**Hand-over after the visit to the waterways authority, central workshops**

The authority builds and repairs lock gates, weirs and footbridges. The pieces are too big to bring to a welding cell, so they want a mobile crawler welding robot: it drives to the work, stands firm, finds the joint and welds it. They buy by tender and will score our written figures. With sister authorities on the same framework we expect about 100 machines a year. Price counts, but so does service life: a middle-class product.

**Welding**
- 12 kg at the tool flange.
- Seams 4 m long in one set-up, at waist height, on work 1 m from the machine's side; joints 1.5 m in from that side.
- Torch returns to a point within 0.3 mm.
- MIG/MAG, 500 A continuous, from their stock 15 kg spools (270 mm, 52 mm bore).
- No teaching of each seam by hand.

**Moving**
- Doors 1.8 m wide and 2.3 m high; a lift platform 3 m long. The yard crane allows 1,800 kg.
- 500 m between bays with the mains unplugged, at 0.3 m/s or more.
- Ramps of 1 in 8, cable covers 40 mm high, gravel that takes 50 kPa under a moving machine.
- Welding floors are out of level by up to 20 mm under the machine.

**Supply and safety**
- 380 V three-phase, 63 A. People step on plugs and trip over cables: 500 N down on the supply plug and 500 N of pull on its cable.
- Isolators that lock off, to IEC 60204-1. It must not drive with the arm out, and must stop if the remote's radio link is lost.

The halls are dry, with grinding dust and spatter. Gas and compressed air come by hose from outside the machine.

# The design

**What the work asks of the reach**

Two distances settle the layout. For joints 1.5 m in from the side, with the torch pointing down, the wrist must hang about 1.75 m from the arm's turning axis, since that axis stands 245 mm inside the deck's edge. For the end of a 4 m seam on work 1 m away, with the torch square to it, the wrist sits 0.72 m out and 2.0 m along. That is 2.13 m from a fixed base.

A fixed arm would therefore have to be longer than the inward joints need, and would weld the seam's ends nearly stretched. Creeping along on the tracks during the weld is the other way, but rubber tracks give no 0.3 mm. I put a six-axis arm on a rail along the deck's left edge, with 1,700 mm of stroke. The wrist then needs only √(0.72² + 1.15²) = 1.36 m at the seam's ends. The arm gets a 170 mm shoulder offset, a 700 mm lower arm and a forearm of 1,145 mm, set 150 mm up. That reaches 2,025 mm.

The stroke, a 530 mm carriage, overtravel, buffers and their posts add up to 2,430 mm, which fits a 2,500 mm bed on a deck of 2,520 × 1,450 mm. Welder, drives and console stand on the right and balance the arm.

**Tracks to move, feet to weld**

Wheels would press too hard on gravel. Two rubber tracks, 230 mm wide with 1,368 mm on the ground, spread 15.7 kN over 0.63 m², or 25 kPa. Turning on the spot is the hard case. With friction of 0.7, each track must pull 0.7 × 15.7 × 1.37 / 4 / 0.87 = 4.3 kN. At the sprocket's 138 mm pitch radius that is 595 N m, about 650 with rolling resistance. A 3 kW, 72 V servo through 80:1 gives 685 N m and 0.43 m/s. That is 5% over a guess, so turning isn't shown: the pull must be measured, and the ratio raised if need be. A 1 in 8 ramp needs less.

Tracks are springy, so four self-locking jacks take over for welding. If two diagonal feet share everything evenly, each sees 7.9 kN against 10 kN; the arm stretched out over one foot adds to that. The worst corner has to be worked out from weighed parts, and may need stronger jacks. Their stroke is 100 mm and the raised feet hang 70 mm up, which leaves 30 mm past the nominal floor.

A 72 V, 80 Ah battery holds 5.8 kWh. A trailing cable would be lighter but would have to follow for 500 m.

**Frame and rail**

The chassis is sawn tube, mostly 80 mm square, under a 6 mm laser-cut deck, welded from S235 with S355 at the track drives. At 100 a year this needs jigs but no tooling. The rail bed is welded in two halves, which are bolted and dowelled together before the rail seats are milled, so both halves share one cut. Shims level it on the welded deck.

Two size 30 profile rails stand 394 mm apart. The stretched arm tips the carriage with roughly 1 kN m at rest and 2.4 kN m at J2's peak torque, about 3 kN on a block rated at 38.7 kN. A ball screw would have to be some 2 m long, thick enough not to whip, and kept free of dust, so I use a module 2 rack. A 1.5 kW servo, 15:1 and a 60 mm pinion give 4.77 × 15 × 0.95 / 0.030 = 2.27 kN. That moves some 300 kg at over 7 m/s².

**The arm, joint by joint**

Base and turret are sand-cast ductile iron, for stiffness low down. Lower arm, elbow and wrist housing are sand-cast A356, because their weight is carried by the joints behind them. Die casting doesn't repay its tools at this volume. Wrist body and roll housing are milled from 6061, and the caps, nose cone and motor cover are printed in PA12.

- **J1:** 2 kW and 147:1, rated 980 N m. The stretched arm has an estimated 150 kg m², so it gets to 160°/s in under half a second.
- **J2:** with 12 kg at full stretch, weight asks about 850 N m by my mass estimate. The servo gives 9.55 × 141 × 0.75 = 1,010 N m; I rate the joint at 950. This is the arm's thinnest margin.
- **J3:** about 350 N m asked, 400 rated.
- **J4:** a flat hollow strain-wave unit, 76 N m against about 30 at worst.
- **J5:** 24 N m. It holds 12 kg with its centre up to 24 / (12 × 9.81) = 0.20 m from the wrist's centre, some 130 mm past the flange, before the wrist's own weight.
- **J6:** belt and bevels give 2.5 × 4 = 10:1. The usual 0.32 N m of a 42 mm servo makes 3.2 N m, so the centre of 12 kg may lie only 0.03 m off the flange's axis. It needs a stronger motor or a gearhead.

The forearm is a 100 × 5 mm aluminium tube. Bored to 92 mm at its ends, and with a fifth of the wall lost to twelve screw holes, it sees about 47 N/mm² at J3's peak of 1,030 N m, and up to three times that at the holes' edges, where fatigue is still to be worked out. Taper pins beside the screws take up all play there. At most of the arm's other joints a spigot or round dowel centres the parts and a diamond pin clocks them.

**Cables through the joints**

A torch cable outside the arm would snag on ribs, so it runs from the feeder on the elbow through J4, the forearm and the hollow flange. In J4 a 45 mm guide pipe leaves 10.5 mm round the 24 mm cable for the wrist's leads. A loose turn in the forearm pays out as J5 bends. Welding current, water, gas and air pass through the rail's cable chain and up the lower arm's far side, in a bow long enough for J1. A structured-light camera on the torch scans the joint, and a computer in the console plans the seam.

**Power and stopping**

The 500 A welder and the drives need about 30 kW; 63 A at 380 V gives 41 kVA. Mains and battery each have a padlockable isolator and two contactors in series. A two-channel relay board drops all four, and every drive's enable, when a stop opens or the radio link fails. The crawler drive moves only while the arm's encoders read the folded pose. Fans blow into the cabinets through filters.

**Building and servicing**

The chassis is welded first, then the bed is bolted down and wheels, drives and battery go in. The tracks go on from outboard before the jacks are hung. The carriage follows, then the arm from its base outwards, the cabinets over their wired plates, and last the welder and skirts. The battery drops on its tray and slides out under the jacked machine. Changing the right track means unbolting a jack.

**Check against the brief**

- 12 kg: not shown. J2 keeps about a tenth in hand on guessed masses, which have to be weighed, and J6 lacks torque.
- 4 m seam: met. The wrist works from 0.72 m in the middle, or further out with the carriage off to one side, to 1.36 m at the ends, and the arm covers 0.69 to 2.03 m. Joints 1.5 m in: met, 1.75 m against √(1.855² − 0.55²) + 0.17 = 1.94 m with the wrist 0.55 m over the shoulder.
- 0.3 mm: to be tested. The pinion alone has 0.1 mm of backlash, and the six joints' play has to be added to it.
- Spool: met, 270 mm on a 52 mm hub. 500 A continuous: not shown until the data sheets of power source and torch give it at 100% duty; the heat of the welding cable in its conduit is to be tested. Seam finding: to be tested.
- Width: met, 1,542 mm over the lifting eyes with their rings hanging. Length: met, 2,650 mm with the plug in, perhaps 2,700 to the wire conduit's bow. Height folded: about 2.0 m at that conduit, to be tested.
- Mass: 1,600 kg, an estimate; not shown before weighing. Two slings can end up with it all, 800 / cos 45° = 1,130 kg each when slanted at 45°, and plain M20 eye bolts hold only 600 kg each sideways. The lifting eyes are therefore swivels for 2,000 kg each in any direction. Slings slanting inward would press on the rail cover and cabinets, so a spreader bar for 2,000 kg, 1,900 mm wide, not drawn yet, is to come with the machine and hold them clear, with slings long enough to keep it above the folded arm. Bar and slings may weigh 100 kg, which makes 1,700 kg on the crane, 6% under its limit: if weighing finds more, parts must get lighter.
- 500 m: met. At full motor power it takes about 2 kWh. Speed: met, 0.43 m/s.
- 1 in 8 ramp: met, with 22 mm left under the outermost feet. Above about 10° they would touch at the ramp's toe.
- 40 mm covers: the raised feet pass 30 mm above them. How the tracks climb them, with 23 mm between the belt and its side plates, is to be tested. Ground pressure: met on average, 25 kPa; the peak with the carriage at the rail's end is to be tested.
- 20 mm floor: the feet reach it with 10 mm of stroke left; whether that lifts enough weight off the springy tracks is to be tested.
- Supply: met. 500 N down on the plug: not shown. At its end, 114 mm out, that makes 57 N m, which hood, socket and box have to be proved for. 500 N on the cable: met at the eye bolt. With the plug's own gland alone, a trip could drag live cores out. So the cable wears a wire sock, whose tail is hooked into an M10 eye bolt on the chassis before the plug goes in. The bolt holds 230 kg straight out and 115 kg sideways, against 51 kg. The tail and the way from eye to gland make 250 + 105 = 355 mm, less than the 370 mm of cable between gland and sock, so the sock takes the pull first.
- Lockable isolators: met, with two padlocks each. Travel interlock and radio stop: provided, to be tested.
- Price: not costed. Service life: not shown; it has to be worked out for the hours that the authority names. Dust and spatter: seals, filters and rail covers are to be tested. Gas and air: met, by two hose fittings beside the plug.

J4, J5 and J6 have no hard stops, only the controller's limits; they need stops too, to save their cables. J2 has none either, and J3 only one, where the forearm folds down, so a fault could swing the arm into someone: that need is missed. Both need stops at each end, worked out for peak torque and the arm's swing; they may cost a few degrees. Between its stops the arm can still strike anyone within reach, and the stop circuit's guard terminals are only bridged: a fence or scanner must be wired to them before the arm runs. This need is missed too: an open guard would also stop the tracks, so how it can act on the arm alone has to be worked out first. The torch cable bends tighter than three diameters with J5 fully up, so J5's limit must come down or a suppler cable go in. The grease rooms and wrist are sealed, but I claim no ingress rating.

**Not yet fit to swing**

What I ask for at J2 to J6 and the guard terminals isn't in the model that follows. All of it holds up the release.

design.py (build123d, millimetres) builds the pieces and their assembly, and ends with product, the parts list, where each made piece names the folder of its shop programs. Part 1 of 7:

FILE: design.py
import math
from bisect import bisect
from functools import cache
from itertools import accumulate

from build123d import *


# ---- Ways of facing: each turns +z into the direction named
UP, DOWN = Location(), Rot(180, 0, 0)
TO_X, TO_NX, TO_Y, TO_NY = Rot(0, 90, 0), Rot(0, -90, 0), Rot(-90, 0, 0), Rot(90, 0, 0)
CUT = Mode.SUBTRACT

# ---- Shop sizes
PITCH = {3: 0.5, 4: 0.7, 5: 0.8, 6: 1, 8: 1.25, 10: 1.5, 12: 1.75, 16: 2, 20: 2.5}
CLEAR = {3: 3.4, 4: 4.5, 5: 5.5, 6: 6.6, 8: 9, 10: 11, 12: 13.5, 16: 18}
SOCKET_HEAD = {3: (5.5, 2.5), 4: (7, 3), 5: (8.5, 4), 6: (10, 5), 8: (13, 6), 10: (16, 8), 12: (18, 10), 16: (24, 14)}  # ISO 4762: head, key
BUTTON_HEAD = {4: (7.6, 2.2, 2.5), 5: (9.5, 2.75, 3), 6: (10.5, 3.3, 4)}  # ISO 7380: head, height, key
CLINCH = {4: (7.9, 5.4), 5: (8.7, 6.4)}  # self-clinching nut: body, shank
WASHER_T = {5: 1, 6: 1.6, 10: 2, 12: 2.5}  # ISO 7089
G_QUARTER = (13.16, 1.337)  # ISO 228 G1/4: diameter, pitch
SHEET, SKIRT_T = 2, 3  # covers and cabinets; skirts and brackets
STOCK, DRAFT = 3, 2  # on castings
PRESS = 0.015  # interference of a bearing
LEAD_IN = 0.8  # chamfer at the mouth of a seat
EDGE_BREAK = 0.3  # on the cut edges that a hand meets
SLIP = 0.04  # play of a pilot in its seat
CORD, GLAND = 2.5, 2  # O-rings, and the depth that they are squeezed to
DIAMOND_LAND, DIAMOND_WAIST = 0.2, 0.7  # of a diamond pin's diameter: the width of each land, and the width across its relieved sides
DIAMOND_PRESS = 0.02  # its shank is ground to p6, for an H7 hole
DOWEL_ROOM = 1  # a pin's blind hole is that much deeper than the pin reaches
GAUGE_D, GAUGE_DEPTH = 3.5, 4  # holes for the mastering gauge

# ---- Chassis
WIDTH, LENGTH = 1450, 2520
DECK_TOP, DECK_T = 430, 6
DECK_UNDER = DECK_TOP - DECK_T
TUBE, TUBE_WALL = 80, 4
MEMBER_YS, MEMBER_L = (-840, -500, 0, 500, 840, 1180), 1370
FRONT_MEMBER_Y = -1180
MAIN_BEAM_X, MAIN_BEAM_L = 255, 2440
MAIN_BEAM_TOP = DECK_UNDER - TUBE
AXLE_BEAM_Y, AXLE_BEAM_W, AXLE_BEAM_L = 300, 100, 1056
AXLE_BEAM_Z = MAIN_BEAM_TOP - 1.5 * TUBE
WELL_X, WELL_Y = -15, -880  # the welder's well takes the deck's near right corner
WELL_TOP = MAIN_BEAM_TOP + DECK_T
SKIRT_BOTTOM, SKIRT_SEAM_X, SKIRT_FLANGE, SKIRT_SETBACK, SKIRT_SCREW_IN = 200, -88, 35, 75, 22
CLEAT_L = 60
FRONT_SCREW_IN, FRONT_SCREW_DOWN = 20, 8  # from the front skirt's ends and top
SKIRT_BAR = (620, 30, 10)
EYE_Z, EYE_YS = 380, (-840, 840)
OUTRIGGER_Y, OUTRIGGER_L = -1050, 380  # under the welder
LEG_SPOTS = ((-630, -1010), (-630, 1010), (630, -670), (630, 1010))
LEG_PAD, LEG_BOLTS, LEG_STROKE = (110, 260, 15), 84, 100
FOOT_Z, FOOT_D, FOOT_H = 70, 140, 52
BATTERY, TRAY_FLOOR, TRAY_STRIP = (400, 460, 190), 130, (40, 480, 10)  # let down, it slides out under the beams of the jacked machine

# ---- Crawlers: rubber track 230 x 72 x 50
TRACK_X, TRACK_W, TRACK_PITCH, TRACK_LINKS = 435, 230, 72, 50
SPROCKET_TEETH, SPROCKET_T, SPROCKET_PCD = 12, 25, 90
WHEEL_R, CARCASS, LUG = 130, 18, 14
WHEEL_Y = (TRACK_LINKS - SPROCKET_TEETH) * TRACK_PITCH / 4
WHEEL_Z = WHEEL_R + CARCASS + LUG
ROLLER_YS, ROLLER_D, ROLLER_HALF, ROLLER_SEAT = (-450, -150, 150, 450), 110, 73, 55
TRACK_GAP, TRACK_PLATE_T = 75, 10  # each side plate stands this far from the track's middle
TRACK_PLATE_OUT = TRACK_GAP + TRACK_PLATE_T
DOUBLER_T, DOUBLER_R, AXLE_SHIM = 20, 98, 1.5  # the shims take up the scatter of the welded gap
DRIVE_PCD, DRIVE_SPIGOT, TENSION_BLOCK, TENSION_LUG_Y = 168, 140, (44, 40, 20), 60

# ---- Rail
RAIL_X, RAIL_W, RAIL_STROKE = -480, 490, 1700
OVERTRAVEL = 20  # past each end of the stroke: the limit switch answers after 8, and the buffer after 20
BED_HALF, BED_SHIM_T, BED_FOOT_T, BED_TIE_T = 1250, 1, 12, 15
BED_UNDER = BED_SHIM_T + BED_FOOT_T
SPLICE_BOLTS, SPLICE_DOWELS = ((-130, 88), (130, 88), (-88, 36), (88, 36)), ((-148, 68), (148, 68))  # make the two halves one bed
BED_BEAM, BED_BEAM_X = (80, 100, 5), 203
BED_TOP = BED_UNDER + BED_BEAM[1]
BED_FOOT_W, BED_BOLT_X, BED_BOLT_Y = 130, 80, 40
BED_FEET = ((66, 1), (525, 1), (815, -1), (1155, -1))  # each stands over a cross member, with its bolts to that side of it
SEAT_T, SEAT_L, SEAT_OUT = 12, 1198, 25
GUIDE_X, GUIDE_L, GUIDE_W, GUIDE_H, GUIDE_PITCH, BLOCK_H, BLOCK_BOLTS = 197, 2400, 28, 26, 80, 45, 40  # size 30 profile rail
GUIDE_Z = DECK_TOP + BED_TOP + SEAT_T
MODULE, PINION_TEETH, PINION_W, PINION_BORE = 2, 30, 24, 25
RACK_SIZE, RACK_X, RACK_YS, RACK_HOLE_PITCH = 24, 137, (-800, 1200), 150  # x of the pitch line
RACK_BOLT_X = RACK_X + 13
END_PLATE_H, END_PLATE_T, END_HOLE_X, NOTCH, NOTCH_FLOOR = 165, 10, 153, (-95, 50), 87
END_BOLTS = ((-GUIDE_X, 29), (-GUIDE_X, 99), (GUIDE_X, 29), (GUIDE_X, 99), (0, 48))
COVER_TOP, COVER_W, COVER_DROP, COVER_SCREW_YS, COVER_SCREW_Z = 628, 65, 112, (-540, -180, 180, 540), 526
CARRIAGE_Y, CARRIAGE_L, CARRIAGE_W, CARRIAGE_T, CARRIAGE_WING, BLOCK_Y = -205, 530, 460, 40, 20, 210
CARRIAGE_Z = GUIDE_Z + BLOCK_H
PINION_AT = (RACK_X - MODULE * PINION_TEETH / 2, 195)
STRIKER, BUFFER_POST, BUFFER_L, BUFFER_Z = (40, 40, 50), (50, -123, 22), 30, 573  # the post's side, foot and top
STRIKER_X, BUFFER_Y = (BED_BEAM[0] + BUFFER_POST[0]) / 2 - BED_BEAM_X, (RAIL_STROKE + CARRIAGE_L) / 2 + OVERTRAVEL + BUFFER_L
CHAIN_W, CHAIN_H, CHAIN_R, CHAIN_LINK, CHAIN_ROLLING_LINKS, CHAIN_RUN_LINKS = 135, 50, 100, 62, 20, 22
CHAIN_FIXED_Y = 278  # the middle of the fixed end link
CHAIN_X = sum(NOTCH) / 2
CHAIN_Z = DECK_TOP + NOTCH_FLOOR + CHAIN_H / 2
CHAIN_BRACKET_Y = 250
CHAIN_ENDS = (CHAIN_FIXED_Y + 39, CARRIAGE_Y + CHAIN_BRACKET_Y + 79)  # of the length that rolls
CHAIN_BEND_Y = (CHAIN_ROLLING_LINKS * CHAIN_LINK - math.pi * CHAIN_R + sum(CHAIN_ENDS)) / 2
TROUGH_TOP, DUCT_X = 605, -100
INLET_BOX, INLET_BOX_X, INLET_BOX_Y, INLET_X = (206, 122, 90), -123, -1268, -140
INLET_FOOT, INLET_PARTITION, INLET_COVER, INLET_WINDOW = 164, -50, (140, 100), (104, 64)

# ---- Cabinets and welder
CABINET_H, CABINET_RIGHT = 418, 714
CABINET_LEFT, CABINET_YS = -60, (WELL_Y, -500)
CONSOLE_LEFT, CONSOLE_YS = 180, (-500, 220)
CABINET_TOP = DECK_TOP + CABINET_H
PANEL_MARGIN, PANELS = 22, {"Cabinet": (210, 151), "Console": (352, 222)}  # height, and height of the middle
GRIP, GRIP_AT = (20, 56), (127, 49)  # the cut-out for the cabinet panel's grip, and its place from the panel's middle
CABINET_LID_RIM, CABINET_LID_GAP, FILTER_T = 40, 0.5, 10
LID, LID_Y, LID_HINGE, LID_OPEN, LID_HINGE_Y = (248, 510, 28), -75, (232, 8), 110, 170
RECESS, MONITOR = (228, 470, 45), (200, 420, 30)
ISOLATOR_AT, STOP_AT = (-700, 735), (570, 150)
RESET_AT, BATTERY_SWITCH_AT = (640, 150), (400, 640)
WELDER_AT, WELDER, WELDER_FEET = (24, -1235), (622, 320, 440), (520, 240)
COOLER_AT, COOLER, CLEANER_AT = (45, -60), (200, 480, 320), (330, 680)
BOARD, BOARD_AT, BOARD_HOLES = (160, 80), (558, 135), [(x, y) for x in (-75, 75) for y in (-35, 35)] + [(0, -20), (0, 20)]
BOARD_TERMINALS = {  # where each has its first pole
    "supply": (-65, -33), "contactor 1": (-53, -33), "contactor 2": (-30, -33), "battery contactor 1": (-7, -33), "battery contactor 2": (16, -33), "crawler enable": (39, -33), "arm enable": (61, -33),
    "stop": (-38, 33), "pendant": (-15, 33), "guard": (8, 33), "radio": (31, 33), "reset": (54, 33)}
# Units on the two equipment plates: width, depth, height, and where they stand
CABINET_UNITS = {
    "Large servo drive": ((80, 160, 180), [(x, -610) for x in (12, 96, 180, 264)]),
    "Small servo drive": ((50, 150, 160), [(x, -610) for x in (333, 387, 441)]),
    "Transformer": ((170, 100, 150), [(60, -800)]),
    "Mains filter": ((60, 100, 60), [(183, -800)]),
    "Contactor": ((55, 85, 110), [(248, -800), (311, -800)]),
    "Breaker": ((54, 80, 75), [(375, -800)]),
    "Branch breaker": ((54, 80, 75), [(438, -800), (608, -610)]),
    "Transformer breaker": ((54, 80, 75), [(498, -610)]),
    "Wrist drive breaker": ((54, 80, 75), [(553, -610)]),
    "Terminal block": ((90, 45, 45), [(520, -800)]),
    "Motor terminals": ((56, 150, 60), [(604, -755)]),
}
CONSOLE_UNITS = {
    "Arm controller": ((190, 230, 110), [(305, -335)]),
    "Planning computer": ((80, 200, 190), [(250, -70)]),
    "Radio receiver": ((110, 70, 45), [(305, 125)]),
    "Power supply": ((100, 215, 110), [(470, -335)]),
    "Crawler drive": ((90, 200, 120), [(580, -335)]),
    "Charger": ((90, 220, 140), [(497, -70)]),
    "Converter": ((85, 124, 125), [(403, -50)]),
    "Diode module": ((55, 124, 100), [(325, -50)]),
    "Control fuses": ((110, 40, 60), [(380, -168)]),
    "Battery fuses": ((44, 70, 70), [(568, 0)]),
    "Battery contactor": ((42, 60, 70), [(615, -20), (615, -110)]),
    "Precharge resistor": ((28, 60, 30), [(568, -130)]),
    "Signal terminals": ((40, 100, 45), [(222, 110)]),
}
EQUIPMENT_RIGHT, PLATE_SPACER, PLATE_T = 640, 7, 4
PLATE_TOP = DECK_TOP + PLATE_SPACER + PLATE_T

# ---- Arm. In each link x points forward, y to the motors' side and z up
ARM_Y = -285
J2_OUT, J2_UP, LOWER_ARM_L, J4_UP, FOREARM_L, FLANGE_L = 170, 330, 700, 150, 1145, 70
J1_ANGLE, J2_ANGLE, J3_ANGLE, J5_ANGLE = -11.5, -6.5, 19, 77.5
BASE_SIDE, BASE_FLANGE, BASE_BOLTS, BASE_H, BASE_R = 350, 25, 300, 175, 143
BASE_DOWELS, BASE_DECK, BASE_BOX = ((160, -118), (160, 118)), (90, 110), (-178, 190, 108)
J1_SEAT, J1_FLANGE_T, J1_CASE_D, J1_CASE_PCD, J1_SPIGOT, J1_CARRIER_D, J1_CARRIER_PCD = 177, 25, 250, 230, 208, 190, 140
J1_SLEEVE_D, J1_MOTOR_X, TURRET_TOP, TURRET_DISC_TOP = 58, -100, 235, 215
ARM_RELIEF_YS, ARM_RELIEF = (-75, -97), 7.5  # the turret's disc steps down where the lower arm leans back over it
J1_STOP, J1_STOP_R, J1_STOP_PIN, J1_STOP_SLEEVE = 167, 162, (20, 50), (30, 22)  # the stop pin and its sleeve
J3_STOP, STOP_LUG_Y = 83, -49
SHOULDER_R, J2_SEAT_Y, J2_MOTOR_Y, J3_SEAT_Y, J3_MOTOR_Y = 110, -30, 30, -37, 15
LOWER_ARM_FACE, OUTPUT_Y, LOWER_ARM_MID, LOWER_ARM_WALL = -72, -78, -112, 9
MOTOR_FLANGE_T, INPUT_GEAR_ROOM = {"J2": 25, "J3": 18}, 44  # a flange keeps each motor's shaft clear of the spur gears
# Cycloidal reducers of J2 and J3
J2_GEAR = dict(flange=189, thick=22, pcd=174, m=8, spigot=156, deep=22, carrier=140, face=J2_SEAT_Y - OUTPUT_Y, out_pcd=110, out_m=12, motor=J2_MOTOR_Y - J2_SEAT_Y + MOTOR_FLANGE_T["J2"])
J3_GEAR = dict(flange=159, thick=18, pcd=147, m=6, spigot=130, deep=18, carrier=118, face=J3_SEAT_Y - OUTPUT_Y, out_pcd=90, out_m=10, motor=J3_MOTOR_Y - J3_SEAT_Y + MOTOR_FLANGE_T["J3"])
# Lower arm: height, back, front, far side, near side, fullness, parting
LOWER_ARM_ROWS = [
    (-116, -116, 116, -166, -74, 5, LOWER_ARM_MID), (15, -120, 114, -166, -74, 5, LOWER_ARM_MID), (95, -136, 92, -165, -74, 5, LOWER_ARM_MID),
    (175, -152, 58, -163, -74, 5, LOWER_ARM_MID), (270, -162, 28, -160, -74, 5, LOWER_ARM_MID), (380, -159, 15, -157, -74, 5, LOWER_ARM_MID),
    (490, -145, 21, -154, -74, 5, LOWER_ARM_MID), (575, -124, 36, -152, -74, 5, LOWER_ARM_MID), (645, -101, 70, -150, -74, 5, LOWER_ARM_MID),
    (690, -89, 85, -150, -74, 5, LOWER_ARM_MID), (786, -86, 86, -150, -74, 5, LOWER_ARM_MID)]
CORE_PLUGS, CORE_PLUG_D, HUB_FLOOR, CAP_SEATS = ((-58, -158, 220), (-60, -152, 490)), 50, -102, (-154, -138)
RELIEF_D, RELIEF_DEPTH = 16, 6  # round the outer bolts of each three
LOOM_CLIP_Z, LOOM_CLIP_X = 545, -131
SHELF = (98, 12, -68, 225, 305)  # the rib under the elbow: radius, width, face, and its ends' angles
DRESS_CLAMPS, DRESS_SEAT_Y, DRESS_D, SLEEVE_D = ((-100, 330), (-72, 560)), -166, 40, 24  # hold the welding services on the lower arm's far side
ELBOW_R, ELBOW_FRONT, ELBOW_TOP, ELBOW_PARTING = 88, 190, 90, -24
ROLL_BOLTS, ROLL_DOWELS, ROLL_BOLT_SEAT = [(y, z) for y in (-48, -2) for z in (-18, 16, 50)], ((-25, -1), (-25, 33)), 27
HUB_RING, DECK_RING = 30, 70  # bores of the O-rings behind the reducers' outputs
GREASE_WAYS = {"J1": 23, "J2": 33, "J3": 24}  # drilled through the walls into the gears' rooms
ROLL_R, ROLL_STEP, J4_SEAT, J4_PLATE_T, J4_MOTOR_ANGLE, J4_BELT_X = 89, 228, 262, 6, 38, 211.5
# Hollow strain wave units of size 40 (flat series) and 17
J4_GEAR = dict(flange=170, thick=11, pcd=158, m=5, body=140, deep=32.5, face=25, long=65.5, bore=51, shaft=59, out=120, out_pcd=72, end=70, end_pcd=61, end_m=4, dowels=(15, 195))
J5_GEAR = dict(flange=84, thick=7, pcd=74, m=3, body=64, deep=28.5, face=20, long=56.5, bore=19, shaft=24, out=54, out_pcd=40, end=32, end_pcd=25.5, end_m=3, dowels=(15, 165))
# 3 mm pitch belts: teeth of the belt, the driven pulley and the motor's pulley, and width
BELT_PITCH, J4_BELT, J5_BELT, J6_BELT = 3, (137, 80, 40, 15), (276, 40, 40, 9), (316, 50, 20, 9)
FOREARM_D, FOREARM_WALL, FOREARM_TUBE, GUIDE_PIPE_D, GUIDE_PIPE_BORE = 100, 5, (325, 645), 49, 45
SPIGOT_D, SPIGOT_L, TUBE_SCREW_IN, TUBE_DOWEL_IN = 92, 50, 15, 35  # the tube's ends are bored to fit
TAPER_PIN = (8, 20)  # tube and spigots come with pilot holes of 8; screwed together, they are taper-reamed as one, to 8.4 at the skin
TAPER_PRESS, GUIDE_PIPE_PRESS = 0.02, 0.08  # interference of a taper pin that is driven 1 past its seat, and of the thin pipe in the hub
WRIST_BACK, MOUTH_X = FOREARM_TUBE[1] - FOREARM_L, -308
CHEEK_IN, CHEEK_OUT, CHEEK_COVER_OUT, WRIST_MOTOR_Z, MOTOR_PLATE_T = -76, -104, -150, -28, 4
J5_BELT_Y, J6_BELT_Y = -118.5, -137
# The cheek's outline: x, z and radius of the arcs that it runs round
CHEEK = [(0, 0, 50), (-310, 2, 40), (-456, 10, 24), (-454, -40, 24), (-330, -40, 30)]
CHEEK_SCREWS = ((-60, 40), (-60, -46), (-190, 37), (-190, -53), (-300, 34), (-300, -59), (-465, 21), (-463, -52))
# The belly that holds the wrist motors: x, far side, near side, bottom, top, fullness, parting
BELLY_ROWS = [
    (WRIST_BACK - SPIGOT_L - STOCK, -50, 50, -50, 50, (2, 2), 0), (-505, -50, 50, -51, 50, (2, 2), 0), (-475, -62, 51, -59, 50, (2, 3), 0),
    (-445, -84, 52, -67, 50, (2, 5), 0), (-400, -90, 52, -70, 50, (2, 6), 0), (-345, -90, 52, -70, 50, (2, 6), 0), (MOUTH_X, -88, 50, -68, 49, (2, 6), 0)]
MOTOR_WINDOW = (-444, -318, -61, 5)
WRIST_BORE, LINER_XS, LINER_WALL, LINER_RIM, LINER_GAP = 78, (-496, MOUTH_X - 2), 2, 10, 0.5
LINER_WAY, LINER_LEADS, LINER_GROMMET = [(-18, 15.5, 10), (18, 15.5, 10), (0, 21, 15.5)], ((15, -15), (-13, -15)), 17  # y, z and radius of the cable's way; y and z of the motors' leads
TORCH_SLACK = [(-860, 0, 0), (-795, 16, 28), (-727, -30, 29), (-666, -30, -31), (-598, 34, -29), (-520, 11, 17)]  # one loose turn of the torch cable in the forearm pays out as J5 bends
WRIST_R, WRIST_TOP, WRIST_BOTTOM, WRIST_TAB_IN, WRIST_TAB_R, J6_ROOM = 53, -14, -52, -42, 31, 70
PINION_SEAT, PINION_BEARING_W = 21.99, 6  # for a 6900 bearing
J6_BEARING = dict(bore=35, od=95, wide=15, split=66, inner_pcd=45, outer_pcd=83)
BEVEL_TEETH, BEVEL_FACE, BEVEL_SHIM = (64, 16), 10, 0.5  # module 1
J6_CAP_TOP, J6_CAP_WINDOW, J6_SLEEVE_ZS, V_RING = 16, (30, 10), (-46, 23), (43, 4.5)
FLANGE_D, FLANGE_SPIGOT, FLANGE_PCD, FLANGE_BORE = 88, 55, 74, 30
HOLDER_D, CLAMP_T, CLAMP_SLIT, CLAMP_ZS, CAMERA, CAMERA_AT = 62, 20, 3, (-217, -243), (135, 50, 54), (-115, 0, -220)
FEEDER, FEEDER_AT, FEEDER_BOLTS, FEEDER_CHANNEL = (228, 135, 123), (-106, 22), (110, 80), (96, -44, 68)
SPOOL_AT, SPOOL_D, SPOOL_W, SPOOL_BORE, SPOOL_PAD_Y, SPOOL_PLATE_T, SPOOL_COVER_D, SPOUT_ANGLE = (-150, 400), 270, 100, 52, 135, 6, 308, 36
SPOOL_BOLTS, SPINDLE_PCD = ((-20, 221), (-66, 221), (-20, 196)), 76
# Servo motors with brake and encoder: flange, length, spigot and its height, bolt circle, screw, flange thickness, shaft and its length
SERVOS = {
    "J1": (130, 190, 110, 5, 145, 8, 13, 22, 35), "J2": (130, 190, 110, 5, 145, 8, 13, 22, 45), "J3": (100, 120, 95, 3, 115, 8, 10, 19, 35),
    "J4": (60, 108, 50, 3, 70, 4, 7, 14, 34), "J5": (60, 108, 50, 3, 70, 4, 7, 11, 21), "J6": (42, 125, 30, 3, 46, 3, 6, 8, 39),
    "Rail": (100, 135, 95, 3, 115, 8, 10, 19, 35), "Track": (130, 180, 110, 5, 145, 8, 13, 22, 45)}
# A screw holds each reducer's first gear on the end of the motor's shaft: thread, length, and its grip through the gear
GEAR_SCREWS, SHAFT_THREAD_L = {"Track": (6, 16, 5), "Rail": (5, 16, 5), "J1": (6, 16, 5), "J2": (6, 30, 18), "J3": (5, 30, 17)}, 16
ENCODER_COVER = 64  # square, on the motors of J1 and J2


# ======== Features ========

def listed(at):
    return list(at) if isinstance(at, (list, tuple)) else [at]


def ring(count, pcd, at=UP, start=0):
    return [at * Rot(0, 0, start + 360 * k / count) * Pos(pcd / 2, 0, 0) for k in range(count)]


def corners(dx, dy, at=UP):
    return [at * Pos(i * dx / 2, j * dy / 2, 0) for i in (-1, 1) for j in (-1, 1)]


def raised(places, height):
    return [p * Pos(0, 0, height) for p in listed(places)]


def within(frames, places):
    return [f * p for f in listed(frames) for p in listed(places)]


def placed(shape, at, mode):
    with Locations(*listed(at)):
        add(shape, mode=mode)


def rod(d, z0, z1, at=UP, mode=Mode.ADD):
    with Locations(*raised(at, (z0 + z1) / 2)):
        Cylinder(d / 2, abs(z1 - z0), mode=mode)


def block(x0, x1, y0, y1, z0, z1, at=UP, mode=Mode.ADD):
    with Locations(*within(at, Pos((x0 + x1) / 2, (y0 + y1) / 2, (z0 + z1) / 2))):
        Box(abs(x1 - x0), abs(y1 - y0), abs(z1 - z0), mode=mode)


def prism(sketch, z0, z1, at=UP, mode=Mode.ADD):
    with BuildPart() as solid:
        extrude(Pos(0, 0, z0) * sketch, amount=z1 - z0, dir=(0, 0, 1))
    placed(solid.part, at, mode)


def turned(profile, at=UP, mode=Mode.ADD):
    """A solid of revolution about z; the profile's corners are (radius, z) or (radius, z, fillet)."""
    with BuildPart() as solid:
        revolve(Plane.XZ * outline(*profile), Axis.Z)
    placed(solid.part, at, mode)


def drilled(places, d, depth):
    rod(d, -depth, 0, places, CUT)


def tapped(places, m, depth):
    """Blind threads, with the tap drill's run-out under them."""
    core, end = round(m - PITCH[m] + 0.01, 1) / 2, -depth - 2 * PITCH[m]
    turned([(0, 0), (m / 2, 0), (m / 2, -depth), (core, -depth), (core, end), (0, end)], places, CUT)


def seat(d, depth, at):
    """A bore with its lead-in."""
    turned([(0, 0), (d / 2 + LEAD_IN, 0), (d / 2, -LEAD_IN), (d / 2, -depth), (0, -depth)], at, CUT)


def gauge_holes(places):
    """One on each side of a joint: a gauge with two pins drops into both when the joint is at its zero"""
    turned([(0, 3), (GAUGE_D / 2, 3), (GAUGE_D / 2, -GAUGE_DEPTH), (0, -GAUGE_DEPTH - 0.3 * GAUGE_D)], places, CUT)


def keyed_bore(d, z0, z1, mode=CUT, depth=0.14):
    """A shaft or bore with its parallel key toward +x."""
    rod(d, z0, z1, mode=mode)
    block(0, d / 2 + round(depth * d, 1), -round(0.3 * d) / 2, round(0.3 * d) / 2, z0, z1, mode=mode)


def outline(*points):
    """A polygon; a corner given as (x, y, radius) is rounded."""
    if sum(a[0] * b[1] - a[1] * b[0] for a, b in zip(points, points[1:] + points[:1])) < 0:
        points = points[::-1]
    with BuildSketch() as sketch:
        Polygon(*[p[:2] for p in points], align=None)
        for x, y, radius in [p for p in points if len(p) > 2 and p[2]]:
            fillet(sketch.vertices().sort_by_distance((x, y, 0))[0], radius)
    return sketch.sketch


def oblong(x0, x1, y0, y1, radius=0):
    return outline((x0, y0, radius), (x1, y0, radius), (x1, y1, radius), (x0, y1, radius))


def centred(w, h, radius=0):
    return oblong(-w / 2, w / 2, -h / 2, h / 2, radius)


def lobes(circles, less=0):
    """The outline that a belt would take round circles (x, y, radius), counted anticlockwise."""
    circles = [(x, y, r - less) for x, y, r in circles]
    on = lambda c, a: (c[0] + c[2] * math.cos(a), c[1] + c[2] * math.sin(a))
    pairs = list(zip(circles, circles[1:] + circles[:1]))
    normals = [math.atan2(b[1] - a[1], b[0] - a[0]) - math.acos((a[2] - b[2]) / math.dist(a[:2], b[:2])) for a, b in pairs]
    with BuildSketch() as sketch:
        with BuildLine():
            for (a, b), before, after in zip(pairs, normals[-1:] + normals, normals):
                ThreePointArc(on(a, before), on(a, before + (after - before) % math.tau / 2), on(a, after))
                Line(on(a, after), on(b, after))
        make_face()
    return sketch.sketch


def drafted(circles, z0, parting, z1, at=UP, mode=Mode.ADD):
    """A cast boss on that outline, widest at the parting."""
    slope = math.tan(math.radians(DRAFT))
    wires = [(Pos(0, 0, z) * lobes(circles, abs(z - parting) * slope)).wire() for z in sorted({z0, parting, z1})]
    placed(Solid.make_loft(wires, ruled=True), at, mode)


def pad(x0, x1, y0, y1, radius):
    return [(x0 + radius, y0 + radius, radius), (x1 - radius, y0 + radius, radius), (x1 - radius, y1 - radius, radius), (x0 + radius, y1 - radius, radius)]


def folded(points, t, radius=None):
    """The section of a sheet with square bends. The points follow one face; the metal lies to their left."""
    radius = radius or t
    ways = [(Vector(*b) - Vector(*a)).normalized() for a, b in zip(points, points[1:])]
    lefts = [Vector(-w.Y, w.X) * t for w in ways]
    near, far = [points[0]], [tuple(Vector(*points[0]) + lefts[0])[:2]]
    for point, a, b, left_a, left_b in zip(points[1:], ways, ways[1:], lefts, lefts[1:]):
        turns_left = a.cross(b).Z > 0
        near.append((*point, radius + t * turns_left))
        far.append((*tuple(Vector(*point) + left_a + left_b)[:2], radius + t * (not turns_left)))
    return outline(*near, points[-1], tuple(Vector(*points[-1]) + lefts[-1])[:2], *far[::-1])


def pan(w, h, depth, t, at=UP):
    """A sheet on z = 0 with its four edges folded up; the corners stay open."""
    for across, along, turn in ((w, h, 0), (h, w, 90)):
        half = along / 2 - 2 * t - 1
        prism(folded([(-across / 2, depth), (-across / 2, 0), (across / 2, 0), (across / 2, depth)], t), -half, half, at * Rot(0, 0, turn) * TO_NY)


def break_edges(sheet, t, size):
    """Chamfers a sheet's cut edges, all but those of its screw holes; a size of 0 leaves it as the laser cuts it."""
    rims = [face for face in sheet.faces() if face.area < t * sum(edge.length for edge in face.edges()) / 2 + 1]
    skin = {edge for face in sheet.faces() if face not in rims for edge in face.edges()}
    if size:
        chamfer([edge for face in rims for edge in face.edges() if edge in skin and not (edge.is_closed and edge.radius < 12)], size)


def box_tube(w, h, wall, length):
    """Hollow section along y, h high."""
    with BuildPart() as tube:
        prism(centred(w, h, 2 * wall), -length / 2, length / 2, TO_NY)
        prism(centred(w - 2 * wall, h - 2 * wall, wall), -length / 2, length / 2, TO_NY, CUT)
    return tube.part


# ======== Sculpted bodies ========

def section(x, y0, y1, z0, z1, n, mid, slope, side):
    """The outline across X at x: y0 to y1 wide at height mid, z0 to z1 high. n: 2 an ellipse, 3 full, 6 nearly square; (above, below) if they differ. Both halves lean in from mid by slope, the draft."""
    y, half, edges = (y0 + y1) / 2, (y1 - y0) / 2, []
    for high, power in zip((z1 - mid, z0 - mid), n if isinstance(n, tuple) else (n, n)):
        if abs(high) < 1e-6:
            edges.append(Edge.make_line((x, y1, mid), (x, y0, mid)))
            continue
        lean = min(slope * abs(high), 0.6 * half)
        turns = [k * math.pi / 400 for k in range(401)]
        rise = [abs(math.sin(t)) ** (2 / power) if 0 < k < 400 else 0 for k, t in enumerate(turns)]
        fine = [Vector(x, y + (half - lean * r) * math.copysign(abs(math.cos(t)) ** (2 / power), math.cos(t)), mid + high * r) for t, r in zip(turns, rise)]
        run = [0, *accumulate((b - a).length for a, b in zip(fine, fine[1:]))]
        spots = [(bisect(run, s := run[-1] * k / 12) - 1, s) for k in range(1, 12)]
        points = [fine[0], *(fine[i] + (fine[i + 1] - fine[i]) * ((s - run[i]) / (run[i + 1] - run[i])) for i, s in spots), fine[-1]]
        ways = [Vector(0, -lean, way * high).normalized() * (run[-1] / 12) for way in (1, -1)]
        edges.append(Edge.make_spline(points, ways, parameters=list(range(13)), scale=False))
    return Wire([edges[side < 0], Edge.make_line((x, y0, mid), (x, y1, mid))] if side else edges)


def rounded(s, depth, how):
    """Rows that close the end s over depth: a "dome", a barrel about "y" or "z" (which narrows at its tip, for draft), or "flat" with an edge of that radius."""
    x, y0, y1, z0, z1, n, mid = s
    y, out = (y0 + y1) / 2, []
    for f in (0.12, 0.2, 0.3, 0.4, 0.5, 0.6, 0.7, 0.8, 0.87, 0.93, 0.97, 0.99, 1):
        fy, fz = {"dome": (f, f), "y": (1, f), "z": (f, 1 - (1 - f) ** 4 * 1.3), "flat": (1, 1)}[how]
        edge = abs(depth) * (1 - f) * (how == "flat")
        out.append((x + depth * (1 - math.sqrt(1 - f * f)), y + (y0 - y) * fy + edge, y + (y1 - y) * fy - edge, mid + (z0 - mid) * fz + edge, mid + (z1 - mid) * fz - edge, n, mid))
    return out


def even(rows):
    """Rows at even steps, on curves that pass through the given ones and never overshoot them: a loft through uneven sections bulges."""
    flat = [(*r[:5], *(r[5] if isinstance(r[5], tuple) else (r[5], r[5])), r[6]) for r in rows]
    steps = [math.hypot(b[0] - a[0], max(abs(v - u) for u, v in zip(a[1:5], b[1:5]))) for a, b in zip(flat, flat[1:])]
    rates = [[(v - u) / h for u, v in zip(a, b)] for a, b, h in zip(flat, flat[1:], steps)]
    slopes = [rates[0], *([2 * p * q / (p + q) if p * q > 0 else 0 for p, q in zip(a, b)] for a, b in zip(rates, rates[1:])), rates[-1]]
    out, count = [], min(max(round(sum(steps) / 15), 20), 40)
    for i in range(count):
        s, k = i * sum(steps) / (count - 1), 0
        while k < len(steps) - 1 and s > steps[k]:
            s, k = s - steps[k], k + 1
        t, h = s / steps[k], steps[k]
        r = [(1 + 2 * t) * (1 - t) ** 2 * a + t * (1 - t) ** 2 * h * p + t * t * (3 - 2 * t) * b + t * t * (t - 1) * h * q for a, b, p, q in zip(flat[k], flat[k + 1], slopes[k], slopes[k + 1])]
        out.append((*r[:5], (r[5], r[6]), r[7]))
    return out


def laid(rows, wall, start, end, past):
    rows = [(*r[:5], r[5] if len(r) > 5 else 2.5, r[6] if len(r) > 6 else (r[3] + r[4]) / 2) for r in rows]
    if wall:
        slope = lambda k, i: (rows[min(k + 1, len(rows) - 1)][i] - rows[max(k - 1, 0)][i]) / (rows[min(k + 1, len(rows) - 1)][0] - rows[max(k - 1, 0)][0])
        rows = [(r[0], *(r[i] + wall * math.hypot(1, slope(k, i)) * (1 if i % 2 else -1) for i in range(1, 5)), *r[5:]) for k, r in enumerate(rows)]
    for way, how in ((1, start), (-1, end)):
        first, rest = (rows[0], rows[1:]) if way > 0 else (rows[-1], rows[-2::-1])
        first = (first[0] + way * (wall if how else -past * bool(wall)), *first[1:])
        rows = ((rounded(first, way * max(how[0] - wall, 1), how[1]) if how else [first]) + rest)[::way]
    return even(rows)


def body(rows, wall=0.0, start=None, end=None, side=0, past=1.0, draft=1.5, at=Plane.XY):
    """A smooth solid along X through rows (x, y0, y1, z0, z1, n, mid); n and mid may be left off; mid = z0 (a flat bottom) is for solid bodies with square or dome ends only.
    start, end: (depth, "dome", "y", "z" or "flat") closes that end inside the first or last x, round or with an edge radius, and the next row lies further in than depth; None cuts it square and leaves it open.
    With wall: the room inside, which runs past an open end. side: 1 or -1 gives only what lies above or below mid; a room then reaches 1 past it, so that a half shell is the one less the other. at: where X, Y and Z lie."""
    rows = [(*r[:6], r[6] - side * bool(wall)) for r in laid(rows, wall, start, end, past)]
    near = [(rows[max(k - 1, 0)], rows[min(k + 1, len(rows) - 1)]) for k in range(len(rows))]
    steep = [min(math.hypot(1, max(abs(b[1] - a[1]), abs(b[2] - a[2])) / (b[0] - a[0])), 4) for a, b in near]
    return Solid.make_loft([at * section(*r, math.tan(math.radians(draft)) * s, side) for r, s in zip(rows, steep)])


# ======== Standard parts and bought drive units ========

def hexagon(across_flats):
    with BuildSketch() as sketch:
        RegularPolygon(across_flats / 2, 6, major_radius=False)
    return sketch.sketch


@cache
def make_socket_screw(m, length):
    head, key = SOCKET_HEAD[m]
    with BuildPart() as screw:
        turned([(0, -length), (0.4 * m, -length), (m / 2, 0.1 * m - length), (m / 2, 0), (head / 2, 0), (head / 2, 0.9 * m), (head / 2 - 0.1 * m, m), (0, m)])
        prism(hexagon(key), 0.45 * m, m, mode=CUT)
    return screw.part


@cache
def make_button_screw(m, length):
    head, high, key = BUTTON_HEAD[m]
    with BuildPart() as screw:
        turned([(0, -length), (0.4 * m, -length), (m / 2, 0.1 * m - length), (m / 2, 0), (head / 2, 0), (head / 2, 0.2 * high), (0.38 * head, 0.7 * high), (0.24 * head, high), (0, high)])
        prism(hexagon(key), 0.35 * high, high, mode=CUT)
    return screw.part


@cache
def make_hex_bolt(m, length, across_flats, high):
    with BuildPart() as bolt:
        turned([(0, -length), (0.44 * m, -length), (m / 2, 0.06 * m - length), (m / 2, 0), (0, 0)])
        prism(hexagon(across_flats), 0, high)
    return bolt.part


@cache
def make_clinch_nut(m):
    """Its body stands on the sheet's face, z = 0."""
    outside, shank = CLINCH[m]
    with BuildPart() as nut:
        turned([(m / 2, -0.9), (shank / 2, -0.9), (shank / 2, 0), (outside / 2, 0), (outside / 2, 2), (m / 2, 2)])
    return nut.part


@cache
def make_ring(bore, outside, wide):
    """Bearing rings, spacers and lip seals, standing on z = 0."""
    with BuildPart() as part:
        rod(outside, 0, wide)
        rod(bore, 0, wide, mode=CUT)
    return part.part


@cache
def make_o_ring(bore, cord):
    with BuildPart() as part:
        Torus((bore + cord) / 2, cord / 2)
    return part.part


@cache
def make_dowel(d, length):
    with BuildPart() as pin:
        rod(d, 0, length)
        chamfer(pin.edges().filter_by(GeomType.CIRCLE), d / 10)
    return pin.part


@cache
def make_diamond_pin(d, length, proud):
    """The end that stands proud, from z = 0, is ground away to two lands that look along y. With x toward the round dowel or spigot that centres the joint, it clocks that and lets the holes' distance scatter"""
    land, waist = DIAMOND_LAND * d / 2, DIAMOND_WAIST * d / 2
    with BuildPart() as pin:
        add(make_dowel(d + DIAMOND_PRESS, length))
        with BuildSketch():
            Circle(d)
            with BuildSketch(mode=CUT):
                Circle((d - SLIP) / 2)
                Polygon((waist, 0), (land, d / 2), (-land, d / 2), (-waist, 0), (-land, -d / 2), (land, -d / 2), align=None, mode=Mode.INTERSECT)
        extrude(amount=proud, mode=CUT)
    return pin.part


@cache
def make_taper_pin():
    """ISO 8736, drawn out by the M5 thread in its thick end. Its taper of 1 in 50 stops it flush and takes up all play; pin and seat are drawn straight"""
    d, length = TAPER_PIN
    with BuildPart() as pin:
        add(make_dowel(d + TAPER_PRESS, length))
        tapped(Pos(0, 0, length), 5, 8)
    return pin.part


@cache
def make_nut(m, across_flats, high):
    with BuildPart() as nut:
        prism(hexagon(across_flats), 0, high)
        rod(m, 0, high, mode=CUT)
    return nut.part


@cache
def make_grommet(hole=50, sheet=SHEET):
    """The sheet's face is z = 0."""
    r = hole / 2
    with BuildPart() as grommet:
        turned([(r - 4, -sheet - 3), (r + 4, -sheet - 3), (r + 4, -sheet), (r, -sheet), (r, 0), (r + 4, 0), (r + 4, 3), (r - 4, 3)])
    return grommet.part


def make_edge_strip(cut, sheet):
    """A rubber U section laid round a cut's edge. The sheet's face is z = 0."""
    w, l, r = cut
    with BuildPart() as strip:
        prism(centred(w + 8, l + 8, r + 4), 0, 3, [UP, Pos(0, 0, -sheet - 3)])
        prism(centred(w, l, r), -sheet, 0)
        prism(centred(w - 8, l - 8, r - 4), -sheet - 3, 3, mode=CUT)
    return strip.part


@cache
def make_grease_nipple():
    """DIN 71412 A, M6."""
    with BuildPart() as nipple:
        turned([(0, -6), (3, -6), (3, 3), (2.4, 6), (3.25, 8), (2, 10), (0, 10)])
        prism(hexagon(7), 0, 3)
    return nipple.part


@cache
def make_screw_plug():
    """DIN 906 M8 x 1."""
    with BuildPart() as plug:
        turned([(0, -8), (3.4, -8), (4, -7.4), (4, 0), (0, 0)])
        prism(hexagon(4), -4, 0, mode=CUT)
    return plug.part


@cache
def make_set_screw():
    """ISO 4026 M3 x 4."""
    with BuildPart() as screw:
        turned([(0, -4), (1.15, -4), (1.5, -3.65), (1.5, 0), (0, 0)])
        prism(hexagon(1.5), -1.5, 0, mode=CUT)
    return screw.part


@cache
def make_earth_stud():
    """With its toothed washer, ring lug and nut."""
    with BuildPart() as stud:
        turned([(0, 0), (7, 0), (7, 4), (3, 4), (3, 12), (0, 12)])
        prism(hexagon(10), 4, 9)
    return stud.part


@cache
def make_swivel_eye():
    """M20, for 2000 kg in any direction. Its ring hangs toward +x."""
    with BuildPart() as eye:
        prism(lobes([(0, 0, 41), (40, 0, 36)]), 18, 34)
        prism(lobes([(0, 0, 27), (40, 0, 22)]), 0, 60, mode=CUT)
        block(-60, -8, -60, 60, 0, 60, mode=CUT)
        rod(12, -34, 34, Pos(0, 0, 26) * TO_Y)  # the ring's pins
        turned([(0, -30), (10, -30), (10, 0), (25, 0), (25, 40), (0, 40)])
        prism(hexagon(30), 40, 50)
    return eye.part


@cache
def make_eye_bolt():
    """DIN 580 M10: 230 kg straight out, and 115 kg sideways."""
    with BuildPart() as bolt:
        turned([(0, -17), (5, -17), (5, 0), (12.5, 0), (12.5, 4), (7.5, 9), (0, 9)])
        with Locations(Pos(0, 0, 23) * TO_Y):
            Torus(17.5, 5)
    return bolt.part


@cache
def make_buffer(high):
    """Rubber stop, 40 across, on an M8 stud."""
    with BuildPart() as buffer:
        turned([(0, -8), (4, -8), (4, 0), (20, 0), (20, 4), (17, high, 5), (0, high)])
    return buffer.part


def servo_bolts(kind, at=UP):
    """Heads of the four screws, on the back of the motor's flange."""
    pcd, flange = SERVOS[kind][4], SERVOS[kind][6]
    return ring(4, pcd, at * Pos(0, 0, -flange) * DOWN, 45)


def servo_seat(kind, at):
    """The face that a motor stands on: +z of the place points at the motor."""
    spigot, high, pcd, m = SERVOS[kind][2:6]
    seat(spigot + SLIP, high + GLAND, at)  # an O-ring lies under the spigot
    tapped(ring(4, pcd, at, 45), m, 1.75 * m)


def make_motor_flange(kind):
    """Its spigot stands on z = 0 and the motor on its other face"""
    side, _, spigot, high, pcd, m = SERVOS[kind][:6]
    thick, r = MOTOR_FLANGE_T[kind], (spigot - SLIP) / 2
    with BuildPart() as flange:
        prism(centred(side, side, 8), 0, thick)
        turned([(0, -high), (r - LEAD_IN, -high), (r, LEAD_IN - high), (r, 0), (0, 0)])
        seat(spigot + SLIP, high + GLAND, Pos(0, 0, thick))
        rod(INPUT_GEAR_ROOM, -high, thick, mode=CUT)
        rod(CLEAR[m], 0, thick, ring(4, pcd, start=45), CUT)
    return flange.part


def grease_ways(places, wall):
    turned([(0, 0), (3, 0), (3, -8), (2.5, -8), (2.5, -wall), (0, -wall)], places, CUT)


@cache
def make_servo(kind):
    """The shaft points along +z from the face on z = 0; the plugs stand on the +y side."""
    side, long, spigot, high, pcd, m, flange, shaft, _ = SERVOS[kind]
    half, plug = side / 2, side / 11
    with BuildPart() as motor:
        prism(centred(side, side, side / 14), -flange, 0)
        rod(spigot, 0, high)
        prism(centred(side - 2, side - 2, side / 4), -0.8 * long, -flange)
        rod(SOCKET_HEAD[m][0] + 3, -long, -flange, ring(4, pcd, start=45), CUT)
        for joint in (0.18, 0.6):  # joints of the end shield and the brake
            block(-half, half, half - 2, half, -joint * long - 1, -joint * long, ring(4, 0), CUT)
        if kind in ("J1", "J2"):
            cap = -0.86 * long
            turned([(0, cap), (0.44 * side, cap, 3), (0.45 * side, -0.8 * long), (0, -0.8 * long)])  # the brake's end shield
            rod(7, cap - 3, cap, ring(4, 0.76 * side, start=45))  # its screws
            prism(centred(ENCODER_COVER, ENCODER_COVER, 8), -long, cap)
            fillet(motor.faces().sort_by(Axis.Z)[0].edges(), 4)
            block(-14, 14, 0, 0.42 * side, 6 - long, cap)  # duct from the encoder to its plug
        else:
            turned([(0, -long), (0.36 * side, -long, side / 20), (0.38 * side, -0.8 * long), (0, -0.8 * long)])  # encoder
        if side > 60 and kind != "J3":
            block(-1.8 * plug, 1.8 * plug, half - 2, half + 8, -0.76 * long, -0.3 * long)
            rod(2.4 * plug, half, half + 28, [Pos(0, 0, -z * long) * TO_Y for z in (0.4, 0.66)])
        else:
            block(-8, 8, 0.3 * side, half, -0.97 * long, -0.8 * long)
        drilled(servo_bolts(kind), CLEAR[m], flange)
        rod(shaft + 0.2, -0.7 * long, high, mode=CUT)
        rod(half + 1, -0.55 * long - 0.5, -0.2 * long + 0.5, mode=CUT)
    return motor.part


@cache
def make_servo_shaft(kind):
    side, long, _, high, _, _, _, shaft, out = SERVOS[kind]
    with BuildPart() as rotor:
        rod(shaft, 0.2 - 0.7 * long, out)
        rod(side / 2, -0.55 * long, -0.2 * long)  # magnets
        keyed_bore(shaft, high + 3, out, Mode.ADD, 0.11)
        if kind in GEAR_SCREWS:
            tapped(Pos(0, 0, out), GEAR_SCREWS[kind][0], SHAFT_THREAD_L)  # in the shaft's centre hole
    return rotor.part


def gear_screw_seat(kind):
    return Pos(0, 0, SERVOS[kind][8] + GEAR_SCREWS[kind][2])


@cache
def make_input_gear(kind, hub, d, z0, z1):
    """A reducer's first gear. It slides over the motor's shaft and key until it meets the shaft's end, and is screwed to that with threadlocker; z counts from the motor's face."""
    high, shaft, out = SERVOS[kind][3], *SERVOS[kind][7:]
    m, _, grip = GEAR_SCREWS[kind]
    with BuildPart() as gear:
        rod(hub, high + 2, z0)
        rod(d, z0, z1)
        keyed_bore(shaft, 0, out)
        seat(shaft + SLIP / 2, out - high - 2, Pos(0, 0, high + 2) * DOWN)
        drilled(gear_screw_seat(kind), CLEAR[m], grip)
        rod(SOCKET_HEAD[m][0] + 1, 0, z1, gear_screw_seat(kind), CUT)
    return gear.part


def case_bolts(gear, at=UP):
    return ring(16, gear["pcd"], at, 11.25)


def output_bolts(gear, at=UP):
    return [p for start in (-29, 0, 29) for p in ring(3, gear["out_pcd"], at, 30 + start)]


def output_dowel(gear, at=UP):
    return at * Pos(0, gear["carrier"] / 2 - 8, 0)

def make_cycloid_case(gear):
    """The flange seats on z = 0 and the output looks along +z."""
    spigot, deep, thick, top = gear["spigot"] / 2, gear["deep"], gear["thick"], gear["face"] - 8
    with BuildPart() as case:
        turned([(gear["carrier"] / 2 + 0.3, -deep), (spigot - 1, -deep), (spigot, 1 - deep), (spigot, -8), (spigot - 2, -8), (spigot - 2, -4.5), (spigot, -4.5), (spigot, 0),
                (gear["flange"] / 2, 0), (gear["flange"] / 2, thick), (spigot + 1, thick), (spigot + 1, top), (gear["carrier"] / 2 + 0.3, top)])
        turned([(0, 8), (gear["carrier"] / 2 + 3.3, 8), (gear["carrier"] / 2 + 3.3, 14), (0, 14)], mode=CUT)  # race of the main bearing
        drilled(raised(case_bolts(gear), thick), CLEAR[gear["m"]], thick)
    return case.part


def make_cycloid_carrier(gear):
    """With its three crankshafts and their spur gears."""
    d, deep, face = gear["carrier"], gear["deep"], gear["face"]
    cranks = ring(3, 0.56 * d, start=90)
    with BuildPart() as carrier:
        rod(d, -deep, face)
        chamfer(carrier.edges().filter_by(GeomType.CIRCLE), LEAD_IN)
        rod(d + 6, 8.3, 13.7)
        rod(0.44 * d, -deep - 10, -deep - 2, cranks)
        rod(0.13 * d, -deep - 11, -deep, cranks)
        drilled(raised(cranks, face), 0.18 * d, 6)
        rod(0.17 * d, -deep, face, mode=CUT)
        drilled(raised(output_bolts(gear), face), gear["out_m"], 22)
        drilled(output_dowel(gear, Pos(0, 0, face)), 8, 11)
    return carrier.part


def make_cycloid_input(kind, gear):
    reach = gear["motor"] - gear["deep"]
    return make_input_gear(kind, 32, 0.12 * gear["carrier"] - 0.6, reach - 12, reach)


def make_j1_case():
    """In the turret's frame."""
    under, bore = J1_SEAT - J1_FLANGE_T, J1_CARRIER_D / 2 + 0.3
    with BuildPart() as case:
        turned([(bore, 118), (105, 118), (105, under), (J1_CASE_D / 2, under), (J1_CASE_D / 2, J1_SEAT), (J1_SPIGOT / 2, J1_SEAT), (J1_SPIGOT / 2, J1_SEAT + 8), (J1_SPIGOT / 2 - 1, J1_SEAT + 9), (bore, J1_SEAT + 9)])
        rod(J1_CARRIER_D + 6.6, 145, 155, mode=CUT)  # race of the main bearing
        drilled(J1_CASE_BOLTS, CLEAR[10], J1_FLANGE_T)
    return case.part


def make_j1_carrier():
    with BuildPart() as carrier:
        rod(J1_CARRIER_D, BASE_DECK[1], J1_SEAT + 1)
        chamfer(carrier.edges().filter_by(GeomType.CIRCLE), LEAD_IN)
        rod(J1_CARRIER_D + 6, 145.3, 154.7)
        rod(J1_SLEEVE_D + 2, BASE_DECK[1], J1_SEAT + 1, mode=CUT)
        rod(84.2, J1_SEAT - 15, J1_SEAT + 1, mode=CUT)
        rod(90.2, J1_SEAT - 10.1, J1_SEAT - 4.9, mode=CUT)  # race of the centre gear's bearing
        drilled(raised(J1_CARRIER_BOLTS, -18), 12, 24)
    return carrier.part


def make_j1_centre_gear():
    with BuildPart() as gear:
        rod(84, J1_SEAT - 14.8, J1_SEAT + 12)
        rod(90, J1_SEAT - 10, J1_SEAT - 5)
        rod(-1.6 * J1_MOTOR_X - 0.6, J1_SEAT + 12, J1_SEAT + 24)
        rod(J1_SLEEVE_D + 2, 0, TURRET_TOP, mode=CUT)
    return gear.part


def wave_end(gear):
    return gear["face"] + 1 - gear["long"]


def make_wave_housing(gear, cover_screws=()):
    """The flange seats on z = 0 and the output looks along +z."""
    with BuildPart() as case:
        rod(gear["body"], -gear["deep"], gear["face"] - 1)
        chamfer(case.edges().filter_by(GeomType.CIRCLE), LEAD_IN)
        rod(gear["flange"], 0, gear["thick"])
        drilled(ring(12, gear["pcd"], Pos(0, 0, gear["thick"])), gear["m"] + 0.5, gear["thick"])
        rod(gear["out"] + 0.9, 2, gear["face"], mode=CUT)
        if cover_screws:
            drilled(cover_screws, 3, gear["thick"])
        Hole(gear["shaft"] / 2 + 0.45)
    return case.part


def wave_dowels(gear, at):
    """Between the screws, a round dowel centres the link and a diamond pin clocks it; x runs from one to the other. Their holes are jig-reamed in the output"""
    return [at * Rot(0, 0, turn) * Pos(gear["out_pcd"] / 2, 0, 0) * Rot(0, 0, sum(gear["dowels"]) / 2 + 90 - turn) for turn in gear["dowels"]]


def make_wave_output(gear):
    with BuildPart() as disc:
        rod(gear["out"], 2.3, gear["face"])
        chamfer(disc.edges().filter_by(GeomType.CIRCLE), 0.5)
        drilled(ring(12, gear["out_pcd"], Pos(0, 0, gear["face"])), gear["m"], 2.4 * gear["m"])
        drilled(wave_dowels(gear, Pos(0, 0, gear["face"])), 4, 7)
        Hole(gear["shaft"] / 2 + 0.45)
    return disc.part


def make_wave_input(gear):
    with BuildPart() as shaft:
        rod(gear["shaft"], wave_end(gear), gear["face"] + 1)
        rod(gear["end"], wave_end(gear), -gear["deep"] - 0.4)
        drilled(ring(6, gear["end_pcd"], Pos(0, 0, wave_end(gear)) * DOWN), gear["end_m"], 8)
        Hole((gear["bore"] - PRESS) / 2)
    return shaft.part


def pitch_radius(teeth):
    return teeth * BELT_PITCH / math.tau


def belt_span(belt):
    """The distance between the pulleys' axes."""
    big, small = pitch_radius(belt[1]), pitch_radius(belt[2])
    free = belt[0] * BELT_PITCH - math.pi * (big + small)
    return (free + math.sqrt(free ** 2 - 8 * (big - small) ** 2)) / 4


def make_belt(belt):
    """Round the driven pulley at the origin and the motor's on +x. Its teeth are left off"""
    wheels = [(0, 0, pitch_radius(belt[1])), (belt_span(belt), 0, pitch_radius(belt[2]))]
    with BuildPart() as band:
        prism(lobes(wheels, -1.4), -belt[3] / 2, belt[3] / 2)
        prism(lobes(wheels, 0.38), -belt[3] / 2, belt[3] / 2, mode=CUT)
    return band.part


def set_screw_seat(bore, hub=0):
    """Opposite the key: in a long hub, or else between the teeth."""
    return Pos(0, 0, 4 - hub if hub > 12 else 0) * TO_NX * Pos(0, 0, bore / 2 + 4)


def make_pulley(teeth, belt, bore, hub=0, hub_d=0, bolts=None):
    """The belt runs on z = 0 and the hub reaches toward -z. With bolts (circle, thread) it is screwed on, else keyed and held by a set screw."""
    radius, half = pitch_radius(teeth) - 0.38, belt[3] / 2 + 0.5
    with BuildSketch() as toothed:
        Circle(radius)
        with PolarLocations(radius - 0.3, teeth):
            Circle(0.95, mode=CUT)
    with BuildPart() as pulley:
        prism(toothed.sketch, -half, half)
        rod(2 * radius + 4, -0.5, 0.5, [Pos(0, 0, z) for z in (-half - 0.5, half + 0.5)])
        if hub > half + 1:
            rod(hub_d, -hub, -half)
        if bolts:
            rod(bore, -40, 40, mode=CUT)
            rod(CLEAR[bolts[1]], -40, 40, ring(6, bolts[0]), CUT)
        else:
            keyed_bore(bore + 0.02, -40, 40)
            rod(3, -5, radius, set_screw_seat(bore, hub), CUT)
    return pulley.part


def make_j6_bearing_ring(outer):
    """Stands on z = 0; the outer ring's screws sink into that face."""
    b = J6_BEARING
    with BuildPart() as part:
        if outer:
            add(make_ring(b["split"] + 0.4, b["od"], b["wide"]))
            turned([(0, 3), (b["split"] / 2 + 0.2, 3), (b["split"] / 2 + 3.2, 7.5), (b["split"] / 2 + 0.2, 12), (0, 12)], mode=CUT)
            rod(CLEAR[4], 0, b["wide"], ring(8, b["outer_pcd"], start=22.5), CUT)
            rod(8, 0, 4.4, ring(8, b["outer_pcd"], start=22.5), CUT)
        else:
            add(make_ring(b["bore"], b["split"], b["wide"]))
            turned([(b["split"] / 2 - 1, 3), (b["split"] / 2, 3), (b["split"] / 2 + 3, 7.5), (b["split"] / 2, 12), (b["split"] / 2 - 1, 12)])
            rod(CLEAR[4], 0, b["wide"], ring(8, b["inner_pcd"]), CUT)
    return part.part


def bevel_teeth(teeth, mate, start):
    """Straight teeth of module 1 on a cone about -z, with its apex at the origin."""
    cone, half = math.hypot(teeth, mate) / 2, math.degrees(math.atan2(teeth, mate))
    tooth = outline((-1.6, -1.05), (0, -0.66), (0.85, -0.3), (0.85, 0.3), (0, 0.66), (-1.6, 1.05))
    ends = [(Rot(0, -half, 0) * Pos(0, 0, -far) * tooth.scale(far / cone, about=(0, 0, 0))).wire() for far in (cone, cone - BEVEL_FACE)]
    placed(Solid.make_loft(ends), ring(teeth, 0, start=start), Mode.ADD)


J6_RING_TOP = WRIST_BOTTOM + J6_BEARING["wide"]
BEVEL_WHEEL_BOLTS = ring(8, J6_BEARING["inner_pcd"], Pos(0, 0, J6_RING_TOP + BEVEL_SHIM) * DOWN)


def make_bevel_wheel():
    back, bore = J6_RING_TOP + BEVEL_SHIM, J6_BEARING["bore"] / 2
    with BuildPart() as wheel:
        turned([(bore, back), (29, back), (29, -16), (31.9, -14), (31.9, -9.3), (22, -6.45), (bore, -6.45)])
        bevel_teeth(*BEVEL_TEETH, 180 / BEVEL_TEETH[0])
        drilled(BEVEL_WHEEL_BOLTS, 4, 12)
    return wheel.part
